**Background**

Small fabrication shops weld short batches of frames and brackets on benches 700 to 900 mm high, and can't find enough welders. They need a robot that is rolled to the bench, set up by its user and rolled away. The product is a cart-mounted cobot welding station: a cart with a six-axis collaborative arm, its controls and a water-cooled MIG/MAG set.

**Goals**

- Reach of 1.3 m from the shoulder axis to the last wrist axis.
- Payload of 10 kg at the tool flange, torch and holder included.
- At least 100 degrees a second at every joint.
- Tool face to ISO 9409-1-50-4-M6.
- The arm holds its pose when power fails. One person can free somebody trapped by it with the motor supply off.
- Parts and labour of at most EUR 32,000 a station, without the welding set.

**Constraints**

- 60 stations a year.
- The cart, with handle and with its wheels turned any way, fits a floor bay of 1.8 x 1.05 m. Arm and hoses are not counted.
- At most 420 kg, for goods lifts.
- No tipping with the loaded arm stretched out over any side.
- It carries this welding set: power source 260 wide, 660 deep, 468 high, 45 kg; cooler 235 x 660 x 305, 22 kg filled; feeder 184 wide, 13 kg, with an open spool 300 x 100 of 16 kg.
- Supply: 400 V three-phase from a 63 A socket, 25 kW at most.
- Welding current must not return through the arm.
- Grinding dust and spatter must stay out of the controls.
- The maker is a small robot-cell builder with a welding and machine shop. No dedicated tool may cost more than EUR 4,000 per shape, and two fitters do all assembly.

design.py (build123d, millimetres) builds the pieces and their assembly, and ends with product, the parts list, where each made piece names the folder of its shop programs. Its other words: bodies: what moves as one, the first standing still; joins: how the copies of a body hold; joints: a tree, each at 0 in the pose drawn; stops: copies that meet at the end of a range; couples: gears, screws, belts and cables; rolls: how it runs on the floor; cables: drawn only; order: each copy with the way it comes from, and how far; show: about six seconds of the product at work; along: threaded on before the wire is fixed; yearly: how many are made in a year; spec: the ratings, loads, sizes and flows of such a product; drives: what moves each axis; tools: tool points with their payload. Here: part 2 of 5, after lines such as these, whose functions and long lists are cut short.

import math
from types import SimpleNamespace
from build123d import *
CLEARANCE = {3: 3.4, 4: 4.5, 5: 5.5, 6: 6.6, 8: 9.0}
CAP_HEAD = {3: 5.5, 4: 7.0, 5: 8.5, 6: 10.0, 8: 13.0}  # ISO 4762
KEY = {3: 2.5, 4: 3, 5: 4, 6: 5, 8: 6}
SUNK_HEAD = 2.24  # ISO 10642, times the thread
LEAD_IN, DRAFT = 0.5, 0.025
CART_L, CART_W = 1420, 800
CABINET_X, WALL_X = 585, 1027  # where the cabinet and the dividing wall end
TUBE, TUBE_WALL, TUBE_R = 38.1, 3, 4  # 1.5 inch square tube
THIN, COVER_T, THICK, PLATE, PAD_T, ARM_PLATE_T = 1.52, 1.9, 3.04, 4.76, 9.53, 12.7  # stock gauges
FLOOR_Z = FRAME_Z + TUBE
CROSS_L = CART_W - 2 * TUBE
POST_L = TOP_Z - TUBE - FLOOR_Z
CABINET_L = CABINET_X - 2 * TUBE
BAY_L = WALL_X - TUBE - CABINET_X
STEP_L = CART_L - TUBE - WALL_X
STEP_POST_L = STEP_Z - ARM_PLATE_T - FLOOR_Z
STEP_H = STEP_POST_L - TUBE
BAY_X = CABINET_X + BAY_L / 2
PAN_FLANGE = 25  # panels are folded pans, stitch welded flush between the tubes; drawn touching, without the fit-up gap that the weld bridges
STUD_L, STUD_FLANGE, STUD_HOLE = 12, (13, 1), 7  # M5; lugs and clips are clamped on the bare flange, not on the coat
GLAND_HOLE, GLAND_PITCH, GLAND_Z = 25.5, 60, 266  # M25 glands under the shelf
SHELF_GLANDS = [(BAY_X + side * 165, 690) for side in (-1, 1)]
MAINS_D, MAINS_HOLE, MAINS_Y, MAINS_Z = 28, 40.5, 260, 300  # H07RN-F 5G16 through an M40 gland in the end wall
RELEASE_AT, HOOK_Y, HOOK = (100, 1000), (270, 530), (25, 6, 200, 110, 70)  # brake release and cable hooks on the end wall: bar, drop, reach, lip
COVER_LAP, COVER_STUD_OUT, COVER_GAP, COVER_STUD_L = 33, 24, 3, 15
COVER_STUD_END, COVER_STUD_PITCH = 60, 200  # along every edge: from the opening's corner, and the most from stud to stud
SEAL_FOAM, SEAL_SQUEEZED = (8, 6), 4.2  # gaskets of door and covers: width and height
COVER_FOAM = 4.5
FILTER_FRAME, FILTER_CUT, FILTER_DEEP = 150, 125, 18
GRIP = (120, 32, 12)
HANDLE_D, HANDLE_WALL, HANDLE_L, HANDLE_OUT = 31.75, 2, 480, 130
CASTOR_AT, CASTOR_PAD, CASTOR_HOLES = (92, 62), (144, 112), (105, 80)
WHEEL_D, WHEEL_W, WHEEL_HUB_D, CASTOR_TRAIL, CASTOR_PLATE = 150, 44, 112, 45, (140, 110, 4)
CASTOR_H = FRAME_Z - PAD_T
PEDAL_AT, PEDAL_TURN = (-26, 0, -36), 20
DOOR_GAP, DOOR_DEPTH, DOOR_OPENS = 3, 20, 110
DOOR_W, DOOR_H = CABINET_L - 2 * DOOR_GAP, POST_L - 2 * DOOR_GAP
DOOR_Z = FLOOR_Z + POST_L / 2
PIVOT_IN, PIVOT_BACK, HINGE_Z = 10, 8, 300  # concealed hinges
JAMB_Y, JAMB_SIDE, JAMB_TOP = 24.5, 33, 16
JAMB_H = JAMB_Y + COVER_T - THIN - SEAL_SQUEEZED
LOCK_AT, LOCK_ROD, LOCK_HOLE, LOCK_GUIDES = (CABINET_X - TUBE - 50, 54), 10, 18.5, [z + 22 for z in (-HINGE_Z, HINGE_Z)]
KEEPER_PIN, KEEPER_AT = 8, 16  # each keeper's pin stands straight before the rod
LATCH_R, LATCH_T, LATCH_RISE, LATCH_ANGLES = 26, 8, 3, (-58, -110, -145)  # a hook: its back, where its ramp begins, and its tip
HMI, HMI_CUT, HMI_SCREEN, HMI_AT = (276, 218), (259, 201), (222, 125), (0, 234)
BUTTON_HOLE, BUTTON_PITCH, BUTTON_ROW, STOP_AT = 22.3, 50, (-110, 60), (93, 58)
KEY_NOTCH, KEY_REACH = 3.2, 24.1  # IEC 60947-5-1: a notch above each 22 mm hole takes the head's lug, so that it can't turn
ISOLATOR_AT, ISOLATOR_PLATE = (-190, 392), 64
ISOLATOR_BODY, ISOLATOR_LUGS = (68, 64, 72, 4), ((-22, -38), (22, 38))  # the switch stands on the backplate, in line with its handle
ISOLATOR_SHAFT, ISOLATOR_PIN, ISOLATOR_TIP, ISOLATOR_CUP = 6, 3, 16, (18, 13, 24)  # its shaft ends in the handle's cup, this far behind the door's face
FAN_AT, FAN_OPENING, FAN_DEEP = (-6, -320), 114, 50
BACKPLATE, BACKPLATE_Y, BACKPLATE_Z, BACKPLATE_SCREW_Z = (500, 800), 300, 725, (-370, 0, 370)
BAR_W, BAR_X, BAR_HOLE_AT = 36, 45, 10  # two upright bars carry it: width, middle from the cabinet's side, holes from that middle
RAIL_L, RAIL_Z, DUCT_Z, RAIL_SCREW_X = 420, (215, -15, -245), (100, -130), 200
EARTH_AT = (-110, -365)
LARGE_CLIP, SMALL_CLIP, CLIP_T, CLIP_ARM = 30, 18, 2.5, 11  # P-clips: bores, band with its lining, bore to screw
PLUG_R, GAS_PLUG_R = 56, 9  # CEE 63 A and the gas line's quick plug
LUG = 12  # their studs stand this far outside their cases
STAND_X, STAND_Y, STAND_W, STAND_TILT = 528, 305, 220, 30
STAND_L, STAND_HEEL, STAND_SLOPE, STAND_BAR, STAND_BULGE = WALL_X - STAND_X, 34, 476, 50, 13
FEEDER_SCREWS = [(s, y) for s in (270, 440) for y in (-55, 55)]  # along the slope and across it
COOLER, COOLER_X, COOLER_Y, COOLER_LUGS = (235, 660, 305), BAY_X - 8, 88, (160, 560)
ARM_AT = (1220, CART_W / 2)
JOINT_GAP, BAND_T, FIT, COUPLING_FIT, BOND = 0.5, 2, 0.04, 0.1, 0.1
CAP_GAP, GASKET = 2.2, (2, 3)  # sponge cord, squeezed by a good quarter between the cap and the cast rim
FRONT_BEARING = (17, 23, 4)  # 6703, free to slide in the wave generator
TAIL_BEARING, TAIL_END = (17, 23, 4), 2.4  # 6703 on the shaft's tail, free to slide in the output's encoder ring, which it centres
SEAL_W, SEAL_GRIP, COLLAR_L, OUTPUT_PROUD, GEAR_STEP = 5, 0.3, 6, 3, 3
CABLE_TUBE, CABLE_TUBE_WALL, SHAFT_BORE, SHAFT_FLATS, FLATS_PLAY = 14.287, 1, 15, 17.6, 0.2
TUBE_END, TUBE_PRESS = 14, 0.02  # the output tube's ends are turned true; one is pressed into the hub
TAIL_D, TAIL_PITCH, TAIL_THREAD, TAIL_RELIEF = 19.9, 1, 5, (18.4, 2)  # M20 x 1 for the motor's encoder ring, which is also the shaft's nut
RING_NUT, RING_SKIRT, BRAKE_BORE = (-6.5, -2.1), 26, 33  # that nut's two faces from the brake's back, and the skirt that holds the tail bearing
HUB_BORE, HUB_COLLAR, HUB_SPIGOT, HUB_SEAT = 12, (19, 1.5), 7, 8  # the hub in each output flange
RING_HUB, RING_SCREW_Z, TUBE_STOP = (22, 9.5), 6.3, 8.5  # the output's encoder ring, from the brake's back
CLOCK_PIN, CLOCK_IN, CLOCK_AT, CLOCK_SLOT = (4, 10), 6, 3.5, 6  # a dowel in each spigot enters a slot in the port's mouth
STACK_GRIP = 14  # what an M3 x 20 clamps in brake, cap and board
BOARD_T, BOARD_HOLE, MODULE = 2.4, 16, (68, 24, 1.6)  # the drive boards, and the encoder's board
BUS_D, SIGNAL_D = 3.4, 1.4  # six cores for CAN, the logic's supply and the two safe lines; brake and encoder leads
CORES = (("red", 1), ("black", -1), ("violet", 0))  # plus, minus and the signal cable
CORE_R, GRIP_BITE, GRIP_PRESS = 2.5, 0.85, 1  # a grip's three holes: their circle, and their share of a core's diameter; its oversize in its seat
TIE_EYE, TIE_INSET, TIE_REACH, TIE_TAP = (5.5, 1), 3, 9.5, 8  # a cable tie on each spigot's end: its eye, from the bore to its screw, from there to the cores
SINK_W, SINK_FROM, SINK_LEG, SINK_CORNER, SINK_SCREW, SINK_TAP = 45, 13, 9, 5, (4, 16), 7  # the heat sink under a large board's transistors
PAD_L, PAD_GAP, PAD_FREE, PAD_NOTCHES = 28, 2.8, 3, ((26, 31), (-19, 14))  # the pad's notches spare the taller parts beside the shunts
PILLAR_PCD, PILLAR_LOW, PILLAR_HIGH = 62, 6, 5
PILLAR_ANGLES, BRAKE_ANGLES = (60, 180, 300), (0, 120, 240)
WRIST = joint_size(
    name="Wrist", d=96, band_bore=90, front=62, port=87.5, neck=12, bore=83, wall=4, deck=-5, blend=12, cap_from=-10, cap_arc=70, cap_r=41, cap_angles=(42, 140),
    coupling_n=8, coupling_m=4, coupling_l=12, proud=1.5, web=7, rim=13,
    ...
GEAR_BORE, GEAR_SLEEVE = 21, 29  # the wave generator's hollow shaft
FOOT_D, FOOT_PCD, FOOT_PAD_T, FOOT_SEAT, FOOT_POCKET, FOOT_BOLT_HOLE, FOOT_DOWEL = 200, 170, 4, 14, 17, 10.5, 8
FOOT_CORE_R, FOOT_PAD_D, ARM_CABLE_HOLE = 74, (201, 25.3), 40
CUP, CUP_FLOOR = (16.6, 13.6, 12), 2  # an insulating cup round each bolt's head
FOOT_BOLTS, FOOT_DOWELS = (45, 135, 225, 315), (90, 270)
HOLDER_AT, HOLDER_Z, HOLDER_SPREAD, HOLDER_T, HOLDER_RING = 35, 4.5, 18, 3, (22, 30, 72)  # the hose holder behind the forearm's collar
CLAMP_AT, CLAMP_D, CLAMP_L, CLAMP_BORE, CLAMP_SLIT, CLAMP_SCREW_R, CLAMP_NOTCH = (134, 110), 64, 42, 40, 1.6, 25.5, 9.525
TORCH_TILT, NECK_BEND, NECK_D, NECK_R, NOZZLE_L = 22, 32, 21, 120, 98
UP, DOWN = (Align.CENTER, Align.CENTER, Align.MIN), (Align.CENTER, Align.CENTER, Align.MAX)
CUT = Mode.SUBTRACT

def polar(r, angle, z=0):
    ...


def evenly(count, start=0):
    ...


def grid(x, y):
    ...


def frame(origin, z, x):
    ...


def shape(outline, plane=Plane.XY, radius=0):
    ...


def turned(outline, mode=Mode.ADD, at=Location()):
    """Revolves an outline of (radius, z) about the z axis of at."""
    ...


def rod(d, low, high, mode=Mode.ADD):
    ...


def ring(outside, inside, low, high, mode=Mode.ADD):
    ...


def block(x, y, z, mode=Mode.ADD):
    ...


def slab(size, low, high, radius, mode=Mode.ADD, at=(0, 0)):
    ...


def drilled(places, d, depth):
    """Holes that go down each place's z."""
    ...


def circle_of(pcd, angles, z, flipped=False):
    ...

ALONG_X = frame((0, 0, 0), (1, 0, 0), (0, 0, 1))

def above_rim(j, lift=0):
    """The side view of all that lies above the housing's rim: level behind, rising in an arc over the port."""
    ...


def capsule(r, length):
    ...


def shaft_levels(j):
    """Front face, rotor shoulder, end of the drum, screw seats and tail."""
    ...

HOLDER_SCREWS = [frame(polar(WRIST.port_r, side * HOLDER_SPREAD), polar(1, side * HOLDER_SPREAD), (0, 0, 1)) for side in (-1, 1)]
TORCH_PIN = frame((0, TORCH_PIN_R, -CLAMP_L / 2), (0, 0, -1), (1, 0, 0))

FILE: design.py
# ================================================================ arm: bought pieces
def reducer_housing(j):
    """The fixed side: case, flexspline and the outer ring of the crossed roller bearing."""
    front, back = j.face + OUTPUT_PROUD, j.seat - 2
    step = [(j.gear_nose / 2, COLLAR_L + 1 - j.front), (j.gear_body / 2, COLLAR_L + 1 - j.front)] * (j.gear_nose < j.gear_body)
    with BuildPart() as part:
        turned([(j.out_d / 2 + 0.3, front), (j.gear_nose / 2, front, LEAD_IN), *step, (j.gear_body / 2, j.seat - j.gear_t), (j.gear_d / 2, j.seat - j.gear_t, LEAD_IN),
                (j.gear_d / 2, j.seat, 1), (j.gear_body / 2, j.seat), (j.gear_body / 2, j.gear_end - GEAR_STEP, 1), (j.gap_d / 2 - 1, j.gear_end - GEAR_STEP),
                (j.gap_d / 2 - 1, j.gear_end), (j.in_d / 2 + 0.3, j.gear_end), (j.in_d / 2 + 0.3, back), (j.out_d / 2 + 0.3, back)])
        drilled(circle_of(j.gear_pcd, evenly(j.gear_n, 180 / j.gear_n), j.seat), CLEARANCE[j.gear_m], j.gear_t)
    return part.part


def output_thread(j):
    return j.out_l - j.web + 2


def reducer_output(j):
    """Circular spline and the inner ring of the crossed roller bearing."""
    with BuildPart() as part:
        turned([(GEAR_SLEEVE / 2 + 0.3, j.face), (j.out_d / 2, j.face, LEAD_IN), (j.out_d / 2, j.seat - 2.3), (GEAR_SLEEVE / 2 + 0.3, j.seat - 2.3)])
        drilled(circle_of(j.out_pcd, evenly(j.out_n), j.face, True), j.out_m, output_thread(j))
    return part.part


def wave_generator(j):
    seat = FRONT_BEARING[1] / 2
    with BuildPart() as part:
        turned([(GEAR_BORE / 2, j.hub_top), (seat, j.hub_top), (seat, j.face + 1, 0.3), (GEAR_SLEEVE / 2, j.face + 1), (GEAR_SLEEVE / 2, j.seat), (j.in_d / 2, j.seat), (j.in_d / 2, j.input, LEAD_IN),
                (GEAR_BORE / 2, j.input)])
        drilled(circle_of(j.in_pcd, evenly(j.in_n, 180 / j.in_n), j.input), j.in_m, 6.5)
    return part.part


def stator(j):
    with BuildPart() as part:
        ring(j.motor_d, j.gap_d, j.stack_low, j.stack_top)
        with Locations((0, 0, j.stack_low)):
            with PolarLocations(j.gap_d / 2, j.slots):
                Box(2.4, 1.2, j.stack, align=UP, mode=CUT)
    return part.part


def windings(j):
    outer, inner = j.motor_d / 2 - 3, j.gap_d / 2 + 1.3
    with BuildPart() as part:
        for face, end in ((j.stack_low, j.stack_low - j.winding), (j.stack_top, j.stack_top + j.winding)):
            turned([(inner, face), (outer, face), (outer, end, 1.5), (inner, end, 1.5)])
    return part.part


def rotor(j):
    _, shoulder, drum, _, _ = shaft_levels(j)
    with BuildPart() as part:
        ring(j.gap_d - 1.2, j.rotor_bore, shoulder, drum)
        with Locations((0, 0, shoulder)):
            with PolarLocations(j.gap_d / 2 - 0.6, j.poles):
                Box(4, 0.6, drum - shoulder, align=UP, mode=CUT)
    return part.part


def brake(j):
    """Friction plate, armature, springs and coil as one body, round the slot that the disc runs in."""
    low, slot = j.deck, j.brake_pcd / 2 - 4
    with BuildPart() as part:
        turned([(14, low), (j.brake_d / 2, low, LEAD_IN), (j.brake_d / 2, j.brake_top, LEAD_IN), (BRAKE_BORE / 2, j.brake_top), (BRAKE_BORE / 2, low + 4.6), (slot, low + 4.6), (slot, low + 1.9), (14, low + 1.9)])
        screws = circle_of(j.brake_pcd, BRAKE_ANGLES, j.brake_top)
        drilled(screws, CLEARANCE[3], j.brake_h)
        if j.brake_h > STACK_GRIP:
            drilled(screws, 6.2, j.brake_h - STACK_GRIP)
        drilled(circle_of(PILLAR_PCD, PILLAR_ANGLES, j.brake_top), 3, 7.5)
    return part.part


def hub_square(play=0):
    with BuildSketch() as sketch:
        Circle(13.5 + play)
        Rectangle(23 + 2 * play, 23 + 2 * play, mode=Mode.INTERSECT)
    return sketch.sketch


def brake_hub(j):
    """Steel, clamped on the shaft's flats between the rear bearing and the encoder ring. The disc slides on its square."""
    top = j.brake_top + RING_NUT[0]
    with BuildPart() as part:
        rod(22.8, j.deck, top)
        extrude(Pos(0, 0, j.deck + 1) * hub_square(), 6)
        rod(TAIL_D + FIT, j.deck, j.deck + 1.5, CUT)
        with BuildSketch(Plane.XY.offset(j.deck)):
            Circle((TAIL_D + FIT) / 2)
            Rectangle(30, SHAFT_FLATS + FLATS_PLAY, mode=Mode.INTERSECT)
        extrude(amount=j.brake_h, mode=CUT)
    return part.part


def brake_disc(j):
    with BuildPart() as part:
        rod(j.brake_pcd - 10, j.deck + 2, j.deck + 4.5)
        extrude(Pos(0, 0, j.deck) * hub_square(FIT), 6, mode=CUT)
    return part.part


def joint_seal(j):
    outer, inner = (j.lip_d + SEAL_GRIP) / 2, j.collar_d / 2 - SEAL_GRIP
    with BuildPart() as part:
        turned([(outer, -j.front), (outer, SEAL_W - j.front), (outer - 1.5, SEAL_W - j.front), (outer - 1.5, 1.5 - j.front), (inner + 2, 1.5 - j.front), (inner + 1.5, 4.5 - j.front),
                (inner, 4.5 - j.front), (inner, 3.5 - j.front), (inner + 1, -j.front)])
    return part.part


def cap_gasket(j):
    """Lies under the cap's edge, all round."""
    with BuildPart() as part:
        revolve(capsule(j.port_r - 0.2, j.port), Axis.X)
        revolve(capsule(j.port_r - 0.2 - GASKET[0], j.port), Axis.X, mode=CUT)
        extrude(above_rim(j, CAP_GAP - GASKET[1]), j.d, both=True, mode=Mode.INTERSECT)
        extrude(above_rim(j, CAP_GAP), j.d, both=True, mode=CUT)
    return part.part


def make_motor_encoder_ring():
    """z = 0 on the brake's back, as for the other two parts of the encoder. It is screwed on with a pin spanner and medium thread lock; screwed off, it lifts the tail bearing."""
    (low, high), outside, inside = RING_NUT, BRAKE_BORE / 2 - 1, RING_SKIRT / 2 + 0.5
    with BuildPart() as part:
        turned([(10, low), (outside, low), (outside, 0.5), (26, 0.5), (26, 4.5), (19, 4.5), (19, 1.9), (inside, 1.9), (inside, high), (10, high)])
        drilled(circle_of(34.5, (0, 180), 1.9), 3, 2)
    return part.part


RING_SCREW = frame((TUBE_END / 2 + 4, 0, RING_SCREW_Z), (1, 0, 0), (0, 0, 1))


def make_output_encoder_ring():
    """Its skirt runs on the tail bearing. Its lip stops on the end of the output tube and lines the tube's edge; a set screw holds it."""
    bore, (hub, top), seat, skirt = (TUBE_END + FIT) / 2, RING_HUB, TAIL_BEARING[1] / 2, TAIL_END - TAIL_BEARING[2]
    with BuildPart() as part:
        turned([(bore, 2.7, 0.3), (seat, 2.7), (seat, skirt, 0.3), (RING_SKIRT / 2, skirt), (RING_SKIRT / 2, 2.7), (17.5, 2.7), (17.5, 4.5), (hub / 2, 4.5), (hub / 2, top, 0.3),
                (HUB_BORE / 2 - 0.3, top, 0.4), (HUB_BORE / 2 - 0.3, TUBE_STOP, 0.4), (bore, TUBE_STOP)])
        drilled([RING_SCREW], 3, 4.5)
    return part.part


def make_encoder_reader():
    """Two opposite heads read the output's ring, so that its run-out cancels. Three brass pillars carry the drive board."""
    with BuildPart() as part:
        ring(*MODULE[:2], PILLAR_LOW, PILLAR_LOW + MODULE[2])
        for x in (-15, 15, 22.5):
            block((x - 2.4, x + 2.4), (-2.5, 2.5), (5.1, PILLAR_LOW))
        with BuildSketch():
            with Locations(*[polar(PILLAR_PCD / 2, a) for a in PILLAR_ANGLES]):
                RegularPolygon(2.75, 6, major_radius=False)
        extrude(amount=PILLAR_LOW + MODULE[2] + PILLAR_HIGH)
        drilled(circle_of(PILLAR_PCD, PILLAR_ANGLES, 20), 3.2, 20)
    return part.part


def make_thermal_pad():
    """Lies on the heat sink; the board's transistors and shunts sink into it."""
    with BuildPart() as part:
        block((SINK_FROM, SINK_FROM + PAD_L), (-SINK_W / 2, SINK_W / 2), (0, PAD_FREE))
        for side, start in zip((-1, 1), PAD_NOTCHES[1]):
            block(PAD_NOTCHES[0], sorted((start, side * SINK_W)), (0, PAD_FREE), CUT)
    return part.part


def plain_ring(outside, inside, high):
    with BuildPart() as part:
        ring(outside, inside, 0, high)
    return part.part


def bearing_inner(size):
    bore, outside, width = size
    land = bore + 0.32 * (outside - bore)
    with BuildPart() as part:
        ring(land, bore, 0, width)
        ring(outside, land - 0.6, 0.3 * width, 0.7 * width, CUT)  # raceway
    return part.part


def bearing_outer(size, flange=None):
    """With its balls and seals."""
    bore, outside, width = size
    land, shoulder = bore + 0.32 * (outside - bore), bore + 0.7 * (outside - bore)
    with BuildPart() as part:
        ring(outside, shoulder, 0, width)
        ring(shoulder, land + 0.2, 0.3, width - 0.3)
        ring(land + 0.2, land - 0.5, 0.3 * width + 0.02, 0.7 * width - 0.02)
        if flange:
            ring(flange[0], outside, width - flange[1], width)
    return part.part


def panel_boss(d, high):
    with BuildPart() as part:
        turned([(0, 0), (d / 2, 0), (d / 2, high, 1.5), (d / 4, high), (d / 4, high / 2), (0, high / 2)])
    return part.part


def panel_fitting(head, high, shank, deep):
    """A small socket or button, seated on z = 0."""
    with BuildPart() as part:
        turned([(0, -deep), (shank / 2, -deep), (shank / 2, 0), (head / 2, 0), (head / 2, high, LEAD_IN), (shank / 2 - 1, high), (shank / 2 - 1, high - 1), (0, high - 1)])
    return part.part


def panel_nut(across, bore, high):
    with BuildPart() as part:
        with BuildSketch():
            RegularPolygon(across / 2, 6, major_radius=False)
            Circle(bore / 2, mode=CUT)
        extrude(amount=high)
    return part.part


def core_size(core, pole):
    return core if pole else BUS_D


def in_bore(pole, r=CORE_R):
    """Where a core lies in an output tube."""
    return tuple(polar(r, 120 * pole))[:2]


def grip(outline, core):
    """Slit rubber with a tight hole for each core. One at each end of an output tube keeps the twist between them, away from terminals and plugs."""
    with BuildPart() as part:
        turned(outline)
        for _, pole in CORES:
            drilled([Pos(*in_bore(pole), 20)], GRIP_BITE * core_size(core, pole), 40)
    return part.part


def cable_grip(core):
    """In the drive board."""
    r, lip = (BOARD_HOLE + GRIP_PRESS) / 2, 1.5
    return grip([(0, BOARD_T + lip), (r + 1, BOARD_T + lip, 0.5), (r + 1, BOARD_T), (r, BOARD_T), (r, 0), (r + 1, 0), (r + 1, -lip, 0.5), (0, -lip)], core)


def hub_grip(core):
    """In the hub's mouth, which is z = 0."""
    r = (HUB_BORE + GRIP_PRESS) / 2
    return grip([(0, 10), (r, 10, 1), (r, 0), (r + 1.5, 0), (r + 1.5, -1.5, 0.5), (0, -1.5)], core)


def tied_r(core):
    """The circle on which three cores lie when they are drawn together."""
    return (2 * core + BUS_D) / 3 / math.sqrt(3)


def cable_tie(core):
    """Its eye lies on z = 0; the strap is drawn tight round three cores, which pass along z."""
    (eye, t), loop = TIE_EYE, tied_r(core) + core / 2
    with BuildPart() as part:
        rod(eye, 0, t)
        block((0, TIE_REACH), (-2, 2), (0, t))
        with Locations((TIE_REACH, 0)):
            rod(2 * (loop + t), 0, 2.5)
            rod(2 * loop, 0, 2.5, CUT)
        rod(3.2, 0, t, CUT)
    return part.part


def make_insulating_bush():
    outside, inside, high = CUP
    with BuildPart() as part:
        turned([(4.15, -FOOT_SEAT), (FOOT_BOLT_HOLE / 2 - 0.2, -FOOT_SEAT), (FOOT_BOLT_HOLE / 2 - 0.2, 0), (outside / 2, 0), (outside / 2, high), (inside / 2, high), (inside / 2, CUP_FLOOR), (4.15, CUP_FLOOR)])
    return part.part


def make_bush_cap():
    outside, inside, high = CUP
    with BuildPart() as part:
        turned([(0, high - 1.8), ((inside + FIT) / 2, high - 1.8, 0.3), ((inside + FIT) / 2, high), (outside / 2, high), (outside / 2, high + 1, 0.3), (0, high + 1)])
    return part.part


# The arm's connector: z = 0 under the insulating pad. The socket's nut lies in the foot, and the plug is screwed on from inside the step.
def make_base_socket():
    with BuildPart() as part:
        turned([(0, 14), (12.5, 14, 1), (12.5, 0), (15, 0), (15, -3), (11.5, -3), (11.5, -28, 1), (9, -28), (9, -16), (0, -16)])
    return part.part


def make_base_plug():
    with BuildPart() as part:
        turned([(0, -16), (8.9, -16), (8.9, -28), (11.5, -28), (11.5, -18), (14, -18, 1), (14, -42), (12, -42), (12, -80), (9, -90), (0, -90)])
    return part.part


def make_hose_holder():
    """A saddle and a split ring, through which the torch hose slides."""
    r, (bore, outside, reach) = WRIST.port_r, HOLDER_RING
    with BuildPart() as part:
        with BuildSketch(Plane.XY.offset(JOINT_GAP - HOLDER_Z)):
            Circle(r + HOLDER_T + 1)
            Polygon((0, 0), *[tuple(polar(2 * r, side * (HOLDER_SPREAD + 7)))[:2] for side in (-1, 1)], align=None, mode=Mode.INTERSECT)
            Rectangle(reach, 10, align=(Align.MIN, Align.CENTER))
            Circle(r, mode=CUT)
            with Locations((reach, 0)):
                Circle(outside / 2)
                Circle(bore / 2, mode=CUT)
        extrude(amount=12)
        with Locations(*HOLDER_SCREWS):
            rod(CLEARANCE[4], -1, HOLDER_T, CUT)
            rod(CAP_HEAD[4] + 0.5, HOLDER_T, 2 * HOLDER_T, CUT)
    return part.part


def dowel(d, length):
    with BuildPart() as part:
        turned([(0, 0), (d / 2, 0, LEAD_IN), (d / 2, length, LEAD_IN), (0, length)])
    return part.part


def hex_socket(across, top, deep):
    with BuildSketch(Plane.XY.offset(top)) as sketch:
        RegularPolygon(across / 2, 6, major_radius=False)
    extrude(sketch.sketch, -deep, mode=CUT)


def cap_screw(m, length):
    with BuildPart() as part:
        turned([(0, -length), (m / 2, -length, 0.1 * m), (m / 2, 0), (CAP_HEAD[m] / 2, 0), (CAP_HEAD[m] / 2, m, 0.1 * m), (0, m)])
        hex_socket(KEY[m], m, 0.55 * m)
    return part.part


def set_screw(m, length):
    with BuildPart() as part:
        turned([(0, -length), (m / 2, -length, 0.15 * m), (m / 2, 0, 0.08 * m), (0, 0)])
        hex_socket(m / 2, 0, 0.5 * length)
    return part.part


def sunk_screw(m, length):
    with BuildPart() as part:
        turned([(0, -length), (m / 2, -length, 0.1 * m), (m / 2, (1 - SUNK_HEAD) * m / 2), (SUNK_HEAD * m / 2, 0), (0, 0)])
        hex_socket(KEY[m - 1], 0, 0.45 * m)
    return part.part


def button_screw(m, length):
    with BuildPart() as part:
        turned([(0, -length), (m / 2, -length, 0.1 * m), (m / 2, 0), (0.95 * m, 0), (0.95 * m, 0.1 * m), (0.78 * m, 0.33 * m), (0.42 * m, 0.55 * m), (0, 0.55 * m)])
        hex_socket(KEY[m - 1], 0.55 * m, 0.35 * m)
    return part.part


# ---------------------------------------------------------------- torch, in the clamp's frame
NECK_FROM = CLAMP_L / 2 + 70
NECK_END = Pos(-NECK_R, 0, NECK_FROM + 12) * Rot(0, -NECK_BEND, 0) * Pos(NECK_R, 0, 12)
TORCH_REAR = -CLAMP_L / 2 - 142


def make_torch_body():
    with BuildPart() as part:
        turned([(4, -CLAMP_L / 2 - 56), (29, -CLAMP_L / 2 - 56, 4), (29, -CLAMP_L / 2, 2), (CLAMP_BORE / 2, -CLAMP_L / 2), (CLAMP_BORE / 2, CLAMP_L / 2 + 1), (15, CLAMP_L / 2 + 1), (15, CLAMP_L / 2 + 15), (4, CLAMP_L / 2 + 15)])
        drilled([frame(polar(29, a, -CLAMP_L / 2 - 36), polar(1, a), (0, 0, 1)) for a in evenly(4, 30)], 6, 1.5)  # heads of its screws
        drilled([TORCH_PIN * Rot(180, 0, 0)], CLOCK_PIN[0] + FIT, CLOCK_PIN[1] - CLOCK_IN + 1)
    return part.part


def torch_window():
    block((-12, 10), (-30, -19), (TORCH_REAR + 18, TORCH_REAR + 80), Mode.INTERSECT)


def make_torch_window():
    with BuildPart() as part:
        rod(50, TORCH_REAR, 0)
        torch_window()
    return part.part


def make_torch_handle():
    with BuildPart() as part:
        turned([(11, TORCH_REAR), (25, TORCH_REAR, 5), (25, -CLAMP_L / 2 - 56), (4, -CLAMP_L / 2 - 56), (4, TORCH_REAR + 20), (11, TORCH_REAR + 20)])
        add(make_torch_window(), mode=CUT)
        drilled([frame(polar(25, a, -CLAMP_L / 2 - 68), polar(1, a), (0, 0, 1)) for a in (0, 180)], 8, 2)  # heads of its screws
    return part.part


def make_torch_nut():
    with BuildPart() as part:
        turned([(NECK_D / 2 + 0.1, CLAMP_L / 2 + 19), (15, CLAMP_L / 2 + 19), (15, CLAMP_L / 2 + 2), (19.5, CLAMP_L / 2 + 2), (19.5, NECK_FROM - 28, 2), (15.5, NECK_FROM - 28), (15.5, NECK_FROM, 2), (NECK_D / 2 + 0.1, NECK_FROM)])
    return part.part


def make_torch_neck():
    with BuildPart() as part:
        ring(27, 8, CLAMP_L / 2 + 15, CLAMP_L / 2 + 19)  # the collar that the union nut draws onto the body
        ring(NECK_D, 8, CLAMP_L / 2 + 19, NECK_FROM + 12)
        revolve(part.faces().sort_by(Axis.Z)[-1], Axis((-NECK_R, 0, NECK_FROM + 12), (0, -1, 0)), NECK_BEND)
        turned([(4, -12), (NECK_D / 2, -12), (NECK_D / 2, 0), (9, 0), (9, 24), (5, 24), (5, 10), (4, 10)], at=NECK_END)
    return part.part


def make_torch_insulator():
    with BuildPart() as part:
        turned([(9.05, 0), (12, 0), (15.5, 8), (15.5, 12), (9.05, 12)], at=NECK_END)
    return part.part


def make_gas_nozzle():
    with BuildPart() as part:
        turned([(10, 24), (9, 24), (9, 12), (15, 12), (15, 44), (14.4, 44.5), (15, 45), (14.5, 66), (9.75, 12 + NOZZLE_L), (7.75, 12 + NOZZLE_L), (10, 66)], at=NECK_END)
    return part.part


def make_contact_tip():
    with BuildPart() as part:
        turned([(0.7, 14), (5, 14), (5, 24), (7, 24), (7, 70), (5, 72), (5, 100), (3, 9 + NOZZLE_L), (0.7, 9 + NOZZLE_L)], at=NECK_END)
    return part.part


# ================================================================ cart: made pieces
def square_tube(length):
    """Lies along z from 0."""
    with BuildPart() as part:
        with BuildSketch():
            RectangleRounded(TUBE, TUBE, TUBE_R)
            RectangleRounded(TUBE - 2 * TUBE_WALL, TUBE - 2 * TUBE_WALL, TUBE_R - TUBE_WALL, mode=CUT)
        extrude(amount=length)
    return part.part


def make_long_rail():
    return square_tube(CART_L - 2 * THICK)


def make_cross_rail():
    return square_tube(CROSS_L)


def make_top_rail():
    return square_tube(CART_W - 2 * THICK)


def make_post():
    return square_tube(POST_L)


def make_step_post():
    return square_tube(STEP_POST_L)


def make_cabinet_rail():
    return square_tube(CABINET_L)


def make_bay_rail():
    return square_tube(BAY_L)


def make_step_rail():
    return square_tube(STEP_L)


def make_tube_cap():
    with BuildPart() as part:
        slab((TUBE, TUBE), 0, THICK, TUBE_R)
    return part.part


def pan(size, t, depth=PAN_FLANGE):
    """A sheet with four folded edges: its outer face on z = 0, the flanges rising, bent at a radius of one thickness."""
    w, h = size
    with BuildPart() as part:
        block((2 * t - w / 2, w / 2 - 2 * t), (2 * t - h / 2, h / 2 - 2 * t), (0, t))
        for turn, across, along in ((0, w, h), (90, h, w), (180, w, h), (270, h, w)):
            with BuildSketch(Rot(0, 0, turn) * Plane.XZ.location):
                with Locations((across / 2 - 2 * t, 2 * t)):
                    Circle(2 * t)
                    Circle(t, mode=CUT)
                    Rectangle(2 * t, 2 * t, align=(Align.MIN, Align.MAX), mode=Mode.INTERSECT)
                with Locations((across / 2, 2 * t)):
                    Rectangle(t, depth - 2 * t, align=(Align.MAX, Align.MIN))
            extrude(amount=along / 2 - 2 * t, both=True)
    return part.part


def pierced(sheet, t, holes=(), windows=()):
    """holes: (x, y, diameter); windows: (x, y, width, height, corner radius)."""
    with BuildPart() as part:
        add(sheet)
        with BuildSketch():
            for x, y, d in holes:
                with Locations((x, y)):
                    Circle(d / 2)
            for x, y, w, h, r in windows:
                with Locations((x, y)):
                    RectangleRounded(w, h, r)
        extrude(amount=t, mode=CUT)
    return part.part


def flat(size, t, radius=3):
    with BuildPart() as part:
        slab(size, 0, t, radius)
    return part.part


def lugs(unit):
    (x, y), (w, l, _) = unit
    return [(x + dx, y + dy) for dx, dy in grid(w - 30, l + 2 * LUG)]


# An upright panel's frame: x to the right and y down, as seen from outside; z inward.
WALL_PANEL, ROOF, BAY_PAN = (CROSS_L, POST_L), (CABINET_L, CROSS_L), (BAY_L, CROSS_L)
STEP_FLOOR, STEP_SIDE, STEP_END = (STEP_L, CROSS_L), (STEP_L, STEP_H), (CROSS_L, STEP_H)
STEP_X = WALL_X + STEP_L / 2
WALL_HOLES = [(k * GLAND_PITCH, DOOR_Z - GLAND_Z, GLAND_HOLE) for k in (-1, 0, 1)]
COOLER_STUDS = [(COOLER_X + side * (COOLER[0] / 2 + LUG), COOLER_Y + y) for side in (-1, 1) for y in COOLER_LUGS]
SHELF_HOLES = [(x - BAY_X, CART_W / 2 - y, GLAND_HOLE) for x, y in SHELF_GLANDS]
BUTTONS = [(BUTTON_ROW[0] + k * BUTTON_PITCH, BUTTON_ROW[1]) for k in range(4)]
DOOR_HOLES = [(x, -z, BUTTON_HOLE) for x, z in (*BUTTONS, STOP_AT, ISOLATOR_AT)]
END_HOLES = [(CART_W / 2 - MAINS_Y, DOOR_Z - MAINS_Z, MAINS_HOLE), (CART_W / 2 - RELEASE_AT[0], DOOR_Z - RELEASE_AT[1], BUTTON_HOLE)]
FLOOR_HOLES = [(LOCK_AT[0] - CABINET_X / 2, CART_W / 2 - LOCK_AT[1], LOCK_HOLE)]
DOOR_WINDOWS = [(HMI_AT[0], -HMI_AT[1], *HMI_CUT, 2), (FAN_AT[0], -FAN_AT[1], FILTER_CUT, FILTER_CUT, 2)]
CABINET_BACK, STEP_BACK = (CABINET_L, POST_L), (STEP_L, STEP_H)
CABINET_FILTERS, STEP_FILTERS = [(0, -300)], [(80, -110), (-80, 90)]  # outlets high up; the step's fan low down
CABINET_GRIPS, STEP_GRIPS = [(-160, -60), (160, -60)], [(-80, -110)]


def cover_studs(opening):
    def along(edge):
        run = edge - 2 * COVER_STUD_END
        gaps = math.ceil(run / COVER_STUD_PITCH)
        return [run * (k / gaps - 0.5) for k in range(gaps + 1)]

    w, h = opening
    return [spot for side in (-1, 1) for spot in (*[(side * (w / 2 + COVER_STUD_OUT), y) for y in along(h)], *[(x, side * (h / 2 + COVER_STUD_OUT)) for x in along(w)])]


def key_notches(holes):
    return [(x, y - (KEY_REACH - d / 2) + 1.5, KEY_NOTCH, 3, 0.3) for x, y, d in holes if d == BUTTON_HOLE]


BACKPLATE_HOLES = [(side * (CABINET_X / 2 - BAR_X - BAR_HOLE_AT), -z, CLEARANCE[5] + 1) for side in (-1, 1) for z in BACKPLATE_SCREW_Z]
BAR_HOLES = [(BAR_HOLE_AT, BACKPLATE_Z + z - DOOR_Z, 5) for z in BACKPLATE_SCREW_Z]
SWITCH_AT = (ISOLATOR_AT[0], DOOR_Z + ISOLATOR_AT[1] - BACKPLATE_Z)
SWITCH_SCREWS = [(SWITCH_AT[0] + x, SWITCH_AT[1] + z) for x, z in ISOLATOR_LUGS]

RAIL_SCREWS = [(x, z) for z in (*RAIL_Z, *DUCT_Z) for x in (-RAIL_SCREW_X, RAIL_SCREW_X)]
RAIL_HOLES = [(x, -z, CLEARANCE[4]) for x, z in RAIL_SCREWS + SWITCH_SCREWS] + [(EARTH_AT[0], -EARTH_AT[1], CLEARANCE[5])]
ARM_PLATE = (CART_L - WALL_X, CART_W)
ARM_ON_PLATE = (ARM_AT[0] - (CART_L + WALL_X) / 2, 0)


def make_wall_panel():
    return pierced(pan(WALL_PANEL, THIN), THIN, WALL_HOLES)


def make_end_wall():
    return pierced(pan(WALL_PANEL, THIN), THIN, END_HOLES, key_notches(END_HOLES))


def make_cabinet_floor():
    return pierced(pan(ROOF, THIN), THIN, FLOOR_HOLES)


def make_roof_panel():
    return pan(ROOF, THIN)


def make_bay_floor():
    return pan(BAY_PAN, THIN)


def make_shelf():
    return pierced(pan(BAY_PAN, THICK), THICK, SHELF_HOLES)


def make_step_floor():
    return pan(STEP_FLOOR, THICK)


def make_step_side_panel():
    return pan(STEP_SIDE, THIN)


def make_step_end_panel():
    return pan(STEP_END, THIN)


def make_door():
    return pierced(pan((DOOR_W, DOOR_H), THIN, DOOR_DEPTH), THIN, DOOR_HOLES, DOOR_WINDOWS + key_notches(DOOR_HOLES))


SIDE_JAMB, TOP_JAMB = (POST_L, POST_L - 2 * JAMB_TOP, JAMB_SIDE), (CABINET_L - 2 * JAMB_SIDE, CABINET_L - 2 * JAMB_SIDE, JAMB_TOP)


def jamb(length, blade, width):
    """The web lies on z = 0 with its welded edge toward -y; the blade rises from its other edge."""
    t = COVER_T
    with BuildPart() as part:
        block((-length / 2, length / 2), (2 * t - width, 0), (0, t))
        with BuildSketch(Plane.YZ):
            with Locations((0, 2 * t)):
                Circle(2 * t)
                Circle(t, mode=CUT)
                Rectangle(2 * t, 2 * t, align=(Align.MIN, Align.MAX), mode=Mode.INTERSECT)
            with Locations((2 * t, 2 * t)):
                Rectangle(t, JAMB_H - 2 * t, align=(Align.MAX, Align.MIN))
        extrude(amount=blade / 2, both=True)
    return part.part


def make_side_jamb():
    return jamb(*SIDE_JAMB)


def make_top_jamb():
    return jamb(*TOP_JAMB)


def cover(opening, filters):
    sheet = flat([side + 2 * COVER_LAP for side in opening], COVER_T, 6)
    return pierced(sheet, COVER_T, [(x, y, STUD_HOLE) for x, y in cover_studs(opening)], [(x, y, FILTER_CUT, FILTER_CUT, 2) for x, y in filters])


def make_cabinet_cover():
    return cover(CABINET_BACK, CABINET_FILTERS)


def make_step_cover():
    return cover(STEP_BACK, STEP_FILTERS)


def make_backplate():
    return pierced(flat(BACKPLATE, THICK), THICK, BACKPLATE_HOLES + RAIL_HOLES)


def make_backplate_bar():
    """Welded upright between a cross rail and a top rail."""
    return pierced(flat((BAR_W, POST_L), PLATE, 1), PLATE, BAR_HOLES)


def make_castor_pad():
    return pierced(flat(CASTOR_PAD, PAD_T, 6), PAD_T, [(x, y, 8) for x, y in grid(*CASTOR_HOLES)])


def make_arm_plate():
    holes = [(*ARM_ON_PLATE, ARM_CABLE_HOLE)]
    for angles, d in ((FOOT_BOLTS, 8), (FOOT_DOWELS, FOOT_DOWEL)):
        holes += [(ARM_ON_PLATE[0] + polar(FOOT_PCD / 2, a).X, polar(FOOT_PCD / 2, a).Y, d) for a in angles]
    return pierced(flat(ARM_PLATE, ARM_PLATE_T, 2), ARM_PLATE_T, holes)


def handle_tube(length, mitres):
    """Lies along z from 0; a mitre of 1 lengthens the +x side of that end."""
    with BuildPart() as part:
        ring(HANDLE_D, HANDLE_D - 2 * HANDLE_WALL, -HANDLE_D, length + HANDLE_D)
        split(bisect_by=Plane((0, 0, 0), z_dir=(mitres[0], 0, 1)), keep=Keep.TOP)
        split(bisect_by=Plane((0, 0, length), z_dir=(-mitres[1], 0, 1)), keep=Keep.BOTTOM)
    return part.part


def make_handle_bar():
    return handle_tube(HANDLE_L, (1, 1))


def make_handle_arm():
    return handle_tube(HANDLE_OUT, (0, 1))


def stand_outlines():
    """The side frame and its window, each as corners from the heel round; the front edge is an arc through the point before the peak."""
    slope = math.tan(math.radians(STAND_TILT))
    peak = polar(STAND_SLOPE, STAND_TILT) + Vector(0, STAND_HEEL)
    under = STAND_HEEL - STAND_BAR / math.cos(math.radians(STAND_TILT)) - 4
    inner_peak = (peak.X - 17, under + (peak.X - 17) * slope)

    def front(foot, top):
        chord = Vector(top) - Vector(foot)
        mid = (Vector(foot) + Vector(top)) / 2 + Vector(chord.Y, -chord.X).normalized() * STAND_BULGE * (chord.length / 286) ** 2
        return [foot, (mid.X, mid.Y), top]

    return ([(0, STAND_HEEL), (0, 0), *front((STAND_L, 0), (peak.X, peak.Y))], [((STAND_BAR - under) / slope, STAND_BAR), *front((STAND_L - 58, STAND_BAR), inner_peak)])


def make_stand_side():
    with BuildPart() as part:
        with BuildSketch():
            for points, mode in zip(stand_outlines(), (Mode.ADD, CUT)):
                with BuildLine():
                    Polyline(points[-1], *points[:-2])
                    ThreePointArc(*points[-3:])
                make_face(mode=mode)
        extrude(amount=PLATE)
    return part.part


STAND_BASE, STAND_TOP = (STAND_L, STAND_W - 2 * PLATE), (STAND_SLOPE, STAND_W - 2 * PLATE)
STAND_TOP_HOLES = [(s - STAND_SLOPE / 2, y, CLEARANCE[6]) for s, y in FEEDER_SCREWS]


def make_stand_base():
    return flat(STAND_BASE, PLATE, 1)


def make_stand_top():
    return pierced(flat(STAND_TOP, PLATE, 1), PLATE, STAND_TOP_HOLES)


# ================================================================ cart: bought pieces
# A castor's frame: z = 0 on top of its plate; the wheel trails toward +x.
AXLE = frame((CASTOR_TRAIL, 0, WHEEL_D / 2 - CASTOR_H), (0, 1, 0), (1, 0, 0))
FORK_IN = WHEEL_W / 2 + 3


def make_castor_plate():
    with BuildPart() as part:
        slab(CASTOR_PLATE[:2], -CASTOR_PLATE[2], 0, 10)
        turned([(0, -14), (40, -14, 4), (40, -CASTOR_PLATE[2]), (0, -CASTOR_PLATE[2])])
        rod(16, -26, -14)
        rod(30, -26, -22.4)
        drilled([Pos(x, y) for x, y in grid(*CASTOR_HOLES)], 10, CASTOR_PLATE[2])
    return part.part


def make_castor_fork():
    x, z = CASTOR_TRAIL, WHEEL_D / 2 - CASTOR_H
    leg = [(-36, -18), (-30, -50), (x - 16, z - 14), (x + 14, z - 14), (x + 16, z + 10), (x - 6, -50), (x + 12, -32), (x + 12, -18)]
    with BuildPart() as part:
        turned([(8.2, -22.2), (38, -22.2, 2), (38, -14.1), (8.2, -14.1)])
        for side in (-1, 1):
            extrude(shape(leg, Plane.XZ.offset(side * (FORK_IN + 2)), 6), 2, both=True)
            extrude(shape([(-2, -74), (26, -66), (25, -60), (-4, -68)], Plane.XZ.offset(side * (FORK_IN + 4)), 2), 1, both=True)  # pressed bead
        with Locations(AXLE):
            rod(12, -FORK_IN - 8, FORK_IN + 8)
            for side in (-1, 1):
                rod(20, *sorted((side * (FORK_IN + 4), side * (FORK_IN + 11))))
        with Locations(frame(PEDAL_AT, (0, 1, 0), (1, 0, 0))):
            rod(6, -FORK_IN - 1, FORK_IN + 1)
    return part.part


def make_castor_wheel():
    w, r = WHEEL_W / 2, WHEEL_HUB_D / 2
    with BuildPart() as part:
        half = [(6.05, FORK_IN - 0.2), (20, FORK_IN - 0.2), (24, 9), (r - 10, 9), (r - 5, w - 1), (r, w - 1)]
        turned([*half, *[(a, -b) for a, b in reversed(half)]])
    return part.part


def make_castor_tread():
    with BuildPart() as part:
        ring(WHEEL_D, WHEEL_HUB_D, -WHEEL_W / 2, WHEEL_W / 2)
        fillet(part.edges().filter_by(GeomType.CIRCLE).group_by(SortBy.RADIUS)[-1], 13)
    return part.part


def make_castor_pedal():
    """It leads the wheel. Trodden down, its shoe stops about a millimetre short of the tread, and its nose meets the toothed head of the king pin."""
    outline = [(-5, 5), (-84, 10), (-84, 6), (-8, -4), (6, -30), (12, -28), (14, -20), (7, -3), (15, 2), (14, 5.5)]
    with BuildPart() as part:
        extrude(shape(outline, Plane.XZ), FORK_IN - 0.2, both=True)
        with Locations(frame((0, 0, 0), (0, 1, 0), (1, 0, 0))):
            rod(6.1, -FORK_IN, FORK_IN, CUT)
    return part.part


# A door hinge's frame: z along its pin, x and y as the cart's.
HINGE_BLADE = JAMB_SIDE - COVER_T - DOOR_GAP - PIVOT_IN


def make_hinge_frame_leaf():
    """Welded to the jamb's blade. The door's folded edge comes to lie on its flank, which is the opening stop."""
    stop = [tuple(Vector(THIN - PIVOT_IN, y).rotate(Axis.Z, -DOOR_OPENS))[:2] for y in (DOOR_DEPTH - PIVOT_BACK + 1, 4)]
    with BuildPart() as part:
        extrude(shape([(0, -3), (8, -3), (13, 0), (HINGE_BLADE, 0), (HINGE_BLADE, 12), (HINGE_BLADE - 2, 12), (HINGE_BLADE - 2, stop[0][1]), *stop, (0, 3)], Plane.XY.offset(-8)), 16)
        rod(10, -8, 8)
        rod(5, -18, 18)
    return part.part


def make_hinge_door_leaf():
    face = THIN - PIVOT_BACK
    with BuildPart() as part:
        for low, high in ((-18, -8.1), (8.1, 18)):
            rod(11, low, high)
            block((-5, 12), (face, face + 3), (low, high))
            block((-5, 5), (face, 0), (low, high))
        block((7, 12), (face, face + 3), (-18, 18))
        rod(5.1, -18, 18, CUT)
    return part.part


# The lock's frame: z along its rod from the middle of the door's height, x and y as the cart's. It is drawn locked.
def lock_hook():
    """Its inner face is an arc about the rod, so a pull on the door passes through the axis and can't turn it. A ramp at its tip draws the door onto the gasket."""
    (back, dwell, tip), r, flank = LATCH_ANGLES, KEEPER_AT + KEEPER_PIN / 2, KEEPER_PIN / 2
    with BuildSketch() as sketch:
        with BuildLine():
            stop = (flank, -math.sqrt(r**2 - flank**2))
            Polyline(polar(LATCH_R, back), (8, 0), (0, 0), (flank, -6), stop)
            RadiusArc(stop, polar(r, dwell), r)
            ThreePointArc(polar(r, dwell), polar(r + 0.4 * LATCH_RISE, (dwell + tip) / 2), polar(r + LATCH_RISE, tip))
            Line(polar(r + LATCH_RISE, tip), polar(LATCH_R, tip))
            RadiusArc(polar(LATCH_R, tip), polar(LATCH_R, back), -LATCH_R)
        make_face()
        Circle(8)
    return sketch.sketch


def make_lock_rod():
    floor, top = FLOOR_Z - DOOR_Z, LOCK_GUIDES[1] + 15
    with BuildPart() as part:
        turned([(0, floor - 14), (7, floor - 14), (7, floor - 30), (9, floor - 30), (9, floor + 0.2), (13, floor + 0.2), (13, floor + 3), (LOCK_ROD / 2, floor + 3), (LOCK_ROD / 2, top), (0, top)])
        rod(5, floor - 27, floor - 14)
        block((-5, 5), (-1, 1), (floor - 27, floor - 14))  # the double bit
        for z in (-HINGE_Z, HINGE_Z):
            extrude(Pos(0, 0, z) * lock_hook(), LATCH_T / 2, both=True)
        for z in LOCK_GUIDES:
            for side in (-1, 1):
                rod(16, *sorted((z + side * 6.1, z + side * 10)))
    return part.part


def make_lock_guide():
    """Welded to the post; a sprung ball inside it holds the rod locked or open."""
    post, front = CABINET_X - TUBE - LOCK_AT[0], JAMB_Y + COVER_T + 0.5 - LOCK_AT[1]
    with BuildPart() as part:
        extrude(shape([(-6, -8), (post - 20, front), (post, front), (post, TUBE - TUBE_R - LOCK_AT[1]), (post - 14, front + 12), (6, 8)], Plane.XY.offset(-6)), 12)
        rod(22, -6, 6)
        rod(LOCK_ROD + 0.1, -6, 6, CUT)
    return part.part


def make_lock_keeper():
    """Welded inside the door. Its arm reaches under the rod's hook, and its pin stands up inside it."""
    face, under = THIN - LOCK_AT[1], -LATCH_T / 2 - 2
    with BuildPart() as part:
        block((-22, 8), (face, face + 4), (under - 18, under + 10))
        block((-6, 6), (face, -KEEPER_AT), (under - 8, under))
        with Locations((0, -KEEPER_AT)):
            rod(12, under - 8, under)
        turned([(0, under), (KEEPER_PIN / 2, under), (KEEPER_PIN / 2, LATCH_T, LEAD_IN), (0, LATCH_T)], at=Pos(0, -KEEPER_AT))
    return part.part


def foam_gasket(size, high):
    """size: along its middle."""
    wide = SEAL_FOAM[0]
    with BuildPart() as part:
        slab([side + wide for side in size], 0, high, wide)
        slab([side - wide for side in size], 0, high, 1, CUT)
    return part.part


def make_door_gasket():
    return foam_gasket((CABINET_L - 2 * JAMB_SIDE + COVER_T, POST_L - 2 * JAMB_TOP + COVER_T), SEAL_FOAM[1])


def cover_gasket(opening):
    return foam_gasket([side + 2 * (TUBE_R + 1) + SEAL_FOAM[0] for side in opening], COVER_FOAM)


def air_filter(fan):
    """A louvred front over a mat, on z = 0 outside the cover; two sprung tongues catch behind the sheet."""
    body = FILTER_CUT - 1
    with BuildPart() as part:
        slab((FILTER_FRAME, FILTER_FRAME), -8, 0, 6)
        with Locations((0, 0, -8)):
            with GridLocations(0, 12, 1, 9):
                Box(body - 12, 7, 6, align=UP, mode=CUT)
        slab((body, body), 0, FILTER_DEEP, 2)
        slab((body - 3, body - 3), 0, FILTER_DEEP, 1, CUT)
        for turn in (0, 180):
            barb = [(body / 2, COVER_T), (body / 2 + 1.1, COVER_T), (body / 2, COVER_T + 5)]
            extrude(Rot(0, 0, turn) * shape(barb, Plane.XZ), 10, both=True)
        if fan:
            ring(FAN_OPENING + 2, FAN_OPENING - 2, 0, FAN_DEEP)
            fan_wheel(FAN_OPENING - 4, 0, 46)
    return part.part


def make_cover_grip():
    span, out, bar = GRIP
    with BuildPart() as part:
        with BuildSketch(Plane.XZ):
            RectangleRounded(span, 2 * out, 14)
            RectangleRounded(span - 10, 2 * out - 10, 9, mode=CUT)
            Rectangle(span, out, align=(Align.CENTER, Align.MAX), mode=Mode.INTERSECT)
        extrude(amount=bar / 2, both=True)
    return part.part


def make_cable_hook():
    """Hangs from z = 0 against a wall at x = 0, and opens upward toward -x."""
    wide, t, drop, reach, lip = HOOK
    with BuildPart() as part:
        with BuildSketch(Plane.XZ):
            with Locations((-reach / 2, -drop)):
                RectangleRounded(reach, 2 * drop, 30, align=(Align.CENTER, Align.MIN))
            with Locations((-reach / 2, t - drop)):
                RectangleRounded(reach - 2 * t, 2 * drop, 30 - t, align=(Align.CENTER, Align.MIN), mode=CUT)
            Rectangle(reach, 2 * drop, align=(Align.MAX, Align.MIN), mode=CUT)
            with Locations((-reach / 2, lip - drop)):
                Rectangle(reach, drop, align=(Align.MAX, Align.MIN), mode=CUT)
        extrude(amount=wide / 2, both=True)
    return part.part


# Parts in the door: z = 0 on the door's face, z outward, y up.
HMI_SCREWS = [Pos(x, y, -32) * Rot(180, 0, 0) for x, y in grid(HMI_CUT[0] - 16, HMI_CUT[1] - 16)]


def make_touch_panel():
    with BuildPart() as part:
        slab(HMI, 0, 6, 6)
        chamfer(part.faces().sort_by(Axis.Z)[-1].edges(), 1.5)
        slab((HMI_CUT[0] - 2, HMI_CUT[1] - 2), -32, 0, 3)
        slab([side + 2.4 for side in HMI_SCREEN], 3, 6, 1, CUT)
        block((-90, -30), (-70, -55), (-42, -32))  # supply and network plugs
        drilled(HMI_SCREWS, 4, 10)
    return part.part


def make_screen_gasket():
    with BuildPart() as part:
        slab(HMI_SCREEN, 3, 4, 1)
        slab([side - 10 for side in HMI_SCREEN], 3, 4, 1, CUT)
    return part.part


def make_touch_screen():
    with BuildPart() as part:
        slab(HMI_SCREEN, 4, 5.6, 1)
    return part.part


def make_touch_panel_clamp():
    with BuildPart() as part:
        slab((HMI_CUT[0] + 6, HMI_CUT[1] + 6), -36, -THIN, 4)
        slab(HMI_CUT, -32, -THIN, 3, CUT)
        slab((HMI_CUT[0] - 30, HMI_CUT[1] - 30), -36, -32, 3, CUT)
        drilled([place * Pos(0, 0, 4) for place in HMI_SCREWS], CLEARANCE[4], 4)
    return part.part


def barrel():
    """With the lug that lies in the hole's notch."""
    ring(22, 12, -14, 0)
    block((0.1 - KEY_NOTCH / 2, KEY_NOTCH / 2 - 0.1), (10, KEY_REACH - BUTTON_HOLE / 2 - 0.4), (0.1 - THIN, 0))


def make_button_bezel():
    with BuildPart() as part:
        turned([(6, 0), (15, 0), (15, 16, 1), (12.5, 16), (12.5, 6), (6, 6)])
        barrel()
    return part.part


def make_button_head():
    with BuildPart() as part:
        turned([(0, 6), (12.5, 6), (12.5, 16), (14, 16), (14, 24, 2), (0, 24)])
    return part.part


def contact_block(size, deep):
    with BuildPart() as part:
        rod(30, -THIN - 13, -THIN)
        slab(size, -deep, -THIN - 13, 2)
        rod(22, -14.5, 0, CUT)
    return part.part


def make_button_contacts():
    return contact_block((30, 40), 46)


def make_release_key_contacts():
    return contact_block((30, 40), 66)


def make_release_key():
    with BuildPart() as part:
        turned([(6, 0), (15, 0), (15, 14, 1), (0, 14), (0, 6), (6, 6)])
        barrel()
        slab((2.5, 20), 14, 36, 1)
    return part.part


def make_stop_button_collar():
    with BuildPart() as part:
        turned([(6, 0), (16, 0), (16, 10, 2), (10, 10), (10, 16), (6, 16)])
        barrel()
    return part.part


def make_stop_button_head():
    with BuildPart() as part:
        turned([(0, 16), (20, 16, 1), (20, 25), (16, 29), (8, 31), (0, 31.5)])
    return part.part


def make_isolator_plate():
    with BuildPart() as part:
        slab((ISOLATOR_PLATE, ISOLATOR_PLATE), 0, 9, 6)
        chamfer(part.faces().sort_by(Axis.Z)[-1].edges(), 1.5)
        barrel()
        rod(12, 0, 9, CUT)
    return part.part


def make_isolator_knob():
    """Behind the door its stem ends in a slotted cup, which slips over the cross pin of the switch's shaft as the door shuts."""
    outside, inside, deep = ISOLATOR_CUP
    floor, slot = 0.5 - ISOLATOR_TIP, (ISOLATOR_PIN + 0.3) / 2
    with BuildPart() as part:
        turned([(0, floor), (inside / 2, floor), (inside / 2, -deep, 1.5), (outside / 2, -deep), (outside / 2, -14.2), (5.9, -14.2), (5.9, 9), (23, 9), (22, 22, 2), (0, 22)])
        block((-outside, outside), (-slot, slot), (-deep, floor - 1), CUT)
        slab((13, 46), 22, 36, 4)
    return part.part


def make_isolator_nut():
    with BuildPart() as part:
        ring(30, 22, -THIN - 8, -THIN)
    return part.part


def fan_wheel(d, low, high):
    rod(0.36 * d, low, high)
    with Locations((0, 0, (low + high) / 2)):
        with PolarLocations(0.31 * d, 7):
            Box(0.3 * d, 0.2 * d, 1.5, rotation=(35, 0, 0))


def make_cable_gland():
    with BuildPart() as part:
        turned([(8.5, -10), (12.5, -10), (12.5, 0), (14, 0), (14, 10), (16, 10), (16, 22), (12, 28), (8.5, 28)])
        add(panel_nut(33, 17, 5))
    return part.part


def make_mains_gland():
    with BuildPart() as part:
        turned([(MAINS_D / 2, -13), (20, -13), (20, 0), (23, 0), (23, 16), (26, 16), (26, 36), (19, 46), (MAINS_D / 2, 46)])
        add(panel_nut(53, MAINS_D, 7))
    return part.part


def make_cover_stud():
    with BuildPart() as part:
        turned([(0, 0), (5.5, 0), (5.5, COVER_GAP), (2.25, COVER_GAP), (2.25, COVER_GAP + 1), (2.5, COVER_GAP + 1), (2.5, COVER_STUD_L, LEAD_IN), (0, COVER_STUD_L)])
    return part.part


def make_weld_stud():
    with BuildPart() as part:
        turned([(0, 0), (STUD_FLANGE[0] / 2, 0), (STUD_FLANGE[0] / 2, STUD_FLANGE[1]), (2.25, STUD_FLANGE[1]), (2.25, 2), (2.5, 2), (2.5, STUD_L, LEAD_IN), (0, STUD_L)])
    return part.part


def make_flange_nut():
    with BuildPart() as part:
        ring(11.8, 5, 0, 1)
        add(panel_nut(8, 5, 5))
    return part.part


def clip_middle(bore):
    return bore / 2 + CLIP_T


def cable_clamp(bore):
    """A P-clip: the cables pass along y, and its ears lie on the flange of a stud."""
    with BuildPart() as part:
        block((0, bore / 2 + CLIP_ARM + 7), (-7.5, 7.5), (STUD_FLANGE[1], CLIP_T))
        with Locations(Pos(0, 0, clip_middle(bore)) * Rot(90, 0, 0)):
            Cylinder(clip_middle(bore), 15)
            Cylinder(bore / 2, 15, mode=CUT)
        drilled([Pos(bore / 2 + CLIP_ARM, 0, CLIP_T)], 5.3, CLIP_T)
    return part.part


def make_earth_lug():
    with BuildPart() as part:
        ring(11, 5.3, 0, 1)
        block((4, 12), (-3.5, 3.5), (0, 1))
        block((10, 20), (-3.5, 3.5), (0, 7))
    return part.part


def make_mains_plug():
    """Lies on the floor along x, its cable entering at x = 0."""
    with BuildPart() as part:
        turned([(0, 0), (20, 0), (24, 50), (48, 90), (48, 150), (PLUG_R, 150), (PLUG_R, 175), (35, 175), (35, 240), (31, 240), (31, 176), (0, 176)], at=ALONG_X)
        with Locations(ALONG_X):
            with PolarLocations(18, 5):
                rod(8, 176, 228)
    return part.part


def make_gas_plug():
    """Lies on the floor along x, its hose entering at x = 0."""
    with BuildPart() as part:
        turned([(2.5, 0), (7, 0), (7, 18), (GAS_PLUG_R, 18), (GAS_PLUG_R, 26), (5, 26), (5, 44, 1), (2.5, 44)], at=ALONG_X)
    return part.part


def make_work_clamp():
    with BuildPart() as part:
        extrude(shape([(0, -14), (150, -14), (150, 62), (70, 62), (70, 46), (132, 46), (132, 2), (50, 2), (50, 14), (0, 14)], radius=3), 26)
        with Locations(frame((84, 14, 13), (0, 1, 0), (1, 0, 0))):
            rod(12, 0, 80)
            block((-30, 30), (-4, 4), (72, 80))
    return part.part


# Parts on the backplate: z = 0 on its face, z outward, y up.
def make_din_rail():
    """EN 60715, 35 x 7.5."""
    half = [(13.5, 0), (13.5, 6.5), (17.5, 6.5), (17.5, 7.5), (12.5, 7.5), (12.5, 1)]
    with BuildPart() as part:
        extrude(shape([*half, *[(-y, z) for y, z in reversed(half)]], Plane.YZ), RAIL_L / 2, both=True)
        drilled([Pos(x, 0, 1) for x in (-RAIL_SCREW_X, RAIL_SCREW_X)], CLEARANCE[4] + 0.5, 1)
    return part.part


def make_wiring_duct():
    with BuildPart() as part:
        block((-RAIL_L / 2, RAIL_L / 2), (-20, 20), (0, 60))
        block((-RAIL_L / 2, RAIL_L / 2), (-18.5, 18.5), (1, 60), CUT)
        with Locations((0, 0, 15)):
            with GridLocations(20, 0, 19, 1):
                Box(9, 40, 45, align=UP, mode=CUT)
        drilled([Pos(x, 0, 1) for x in (-RAIL_SCREW_X, RAIL_SCREW_X)], CLEARANCE[4] + 0.5, 1)
    return part.part


def rail_device(width, high, deep, poles):
    """A case that hooks over the rail, with a nose and a row of terminals above and below it."""
    step = 0.72 * deep
    half = [(17.5, 7.5), (17.5, 6.5), (16.8, 6.5), (17.8, 4), (high / 2, 4), (high / 2, step), (high / 2 - 16, step), (high / 2 - 16, deep)]
    with BuildPart() as part:
        extrude(shape([*half, *[(-y, z) for y, z in reversed(half)]], Plane.YZ), width / 2, both=True)
        with Locations((0, 0, step)):
            with GridLocations(width / poles, high - 16, poles, 2):
                Cylinder(min(3, 0.35 * width / poles), 5, align=DOWN, mode=CUT)
    return part.part


def make_isolator_switch():
    """Line terminals below and load terminals above; two screws take its switching torque."""
    width, high, deep, poles = ISOLATOR_BODY
    with BuildPart() as part:
        slab((width, high), 0, 0.72 * deep, 2)
        slab((width, high - 32), 0, deep, 2)
        with Locations((0, 0, 0.72 * deep)):
            with GridLocations(width / poles, high - 16, poles, 2):
                Cylinder(3, 5, align=DOWN, mode=CUT)
        for spot in ISOLATOR_LUGS:
            slab((12, 14), 0, 3, 2, at=spot)
        drilled([Pos(*spot, 3) for spot in ISOLATOR_LUGS], CLEARANCE[4], 3)
        block(*[(-ISOLATOR_SHAFT / 2, ISOLATOR_SHAFT / 2)] * 2, (deep - 30, deep), CUT)
    return part.part


def make_isolator_shaft():
    tip = BACKPLATE_Y - ISOLATOR_TIP
    with BuildPart() as part:
        block(*[(-ISOLATOR_SHAFT / 2, ISOLATOR_SHAFT / 2)] * 2, (ISOLATOR_BODY[2] - 30, tip))
        chamfer(part.faces().sort_by(Axis.Z)[-1].edges(), 1)
        with Locations(frame((0, 0, tip - 3.5), (1, 0, 0), (0, 0, 1))):
            Cylinder(ISOLATOR_PIN / 2, ISOLATOR_CUP[0] - 1)
    return part.part


def floor_unit(unit):
    """A vented case with a screw lug at each corner and a plug on top."""
    (_, (w, l, h)), under = unit, STUD_FLANGE[1]
    with BuildPart() as part:
        slab((w, l), under, h, 3)
        slab((w, l + 2 * LUG + 16), under, under + 2, 3)
        with Locations((0, 0, h)):
            with GridLocations(0, l / 12, 1, 7):
                Box(0.6 * w, 4, 3, mode=CUT)
        block((-0.4 * w, 0.4 * w), (l / 2 - 26, l / 2 - 8), (h, h + 12))
        drilled([Pos(x, y, under + 2) for x, y in grid(w - 30, l + 2 * LUG)], STUD_HOLE, 2)
    return part.part


# ---------------------------------------------------------------- water cooler: origin under the middle of its front
FACING = frame((0, 0, 0), (0, -1, 0), (1, 0, 0))  # z toward the operator, y up
COOLER_FEET = [(x - COOLER_X, y - COOLER_Y) for x, y in COOLER_STUDS]
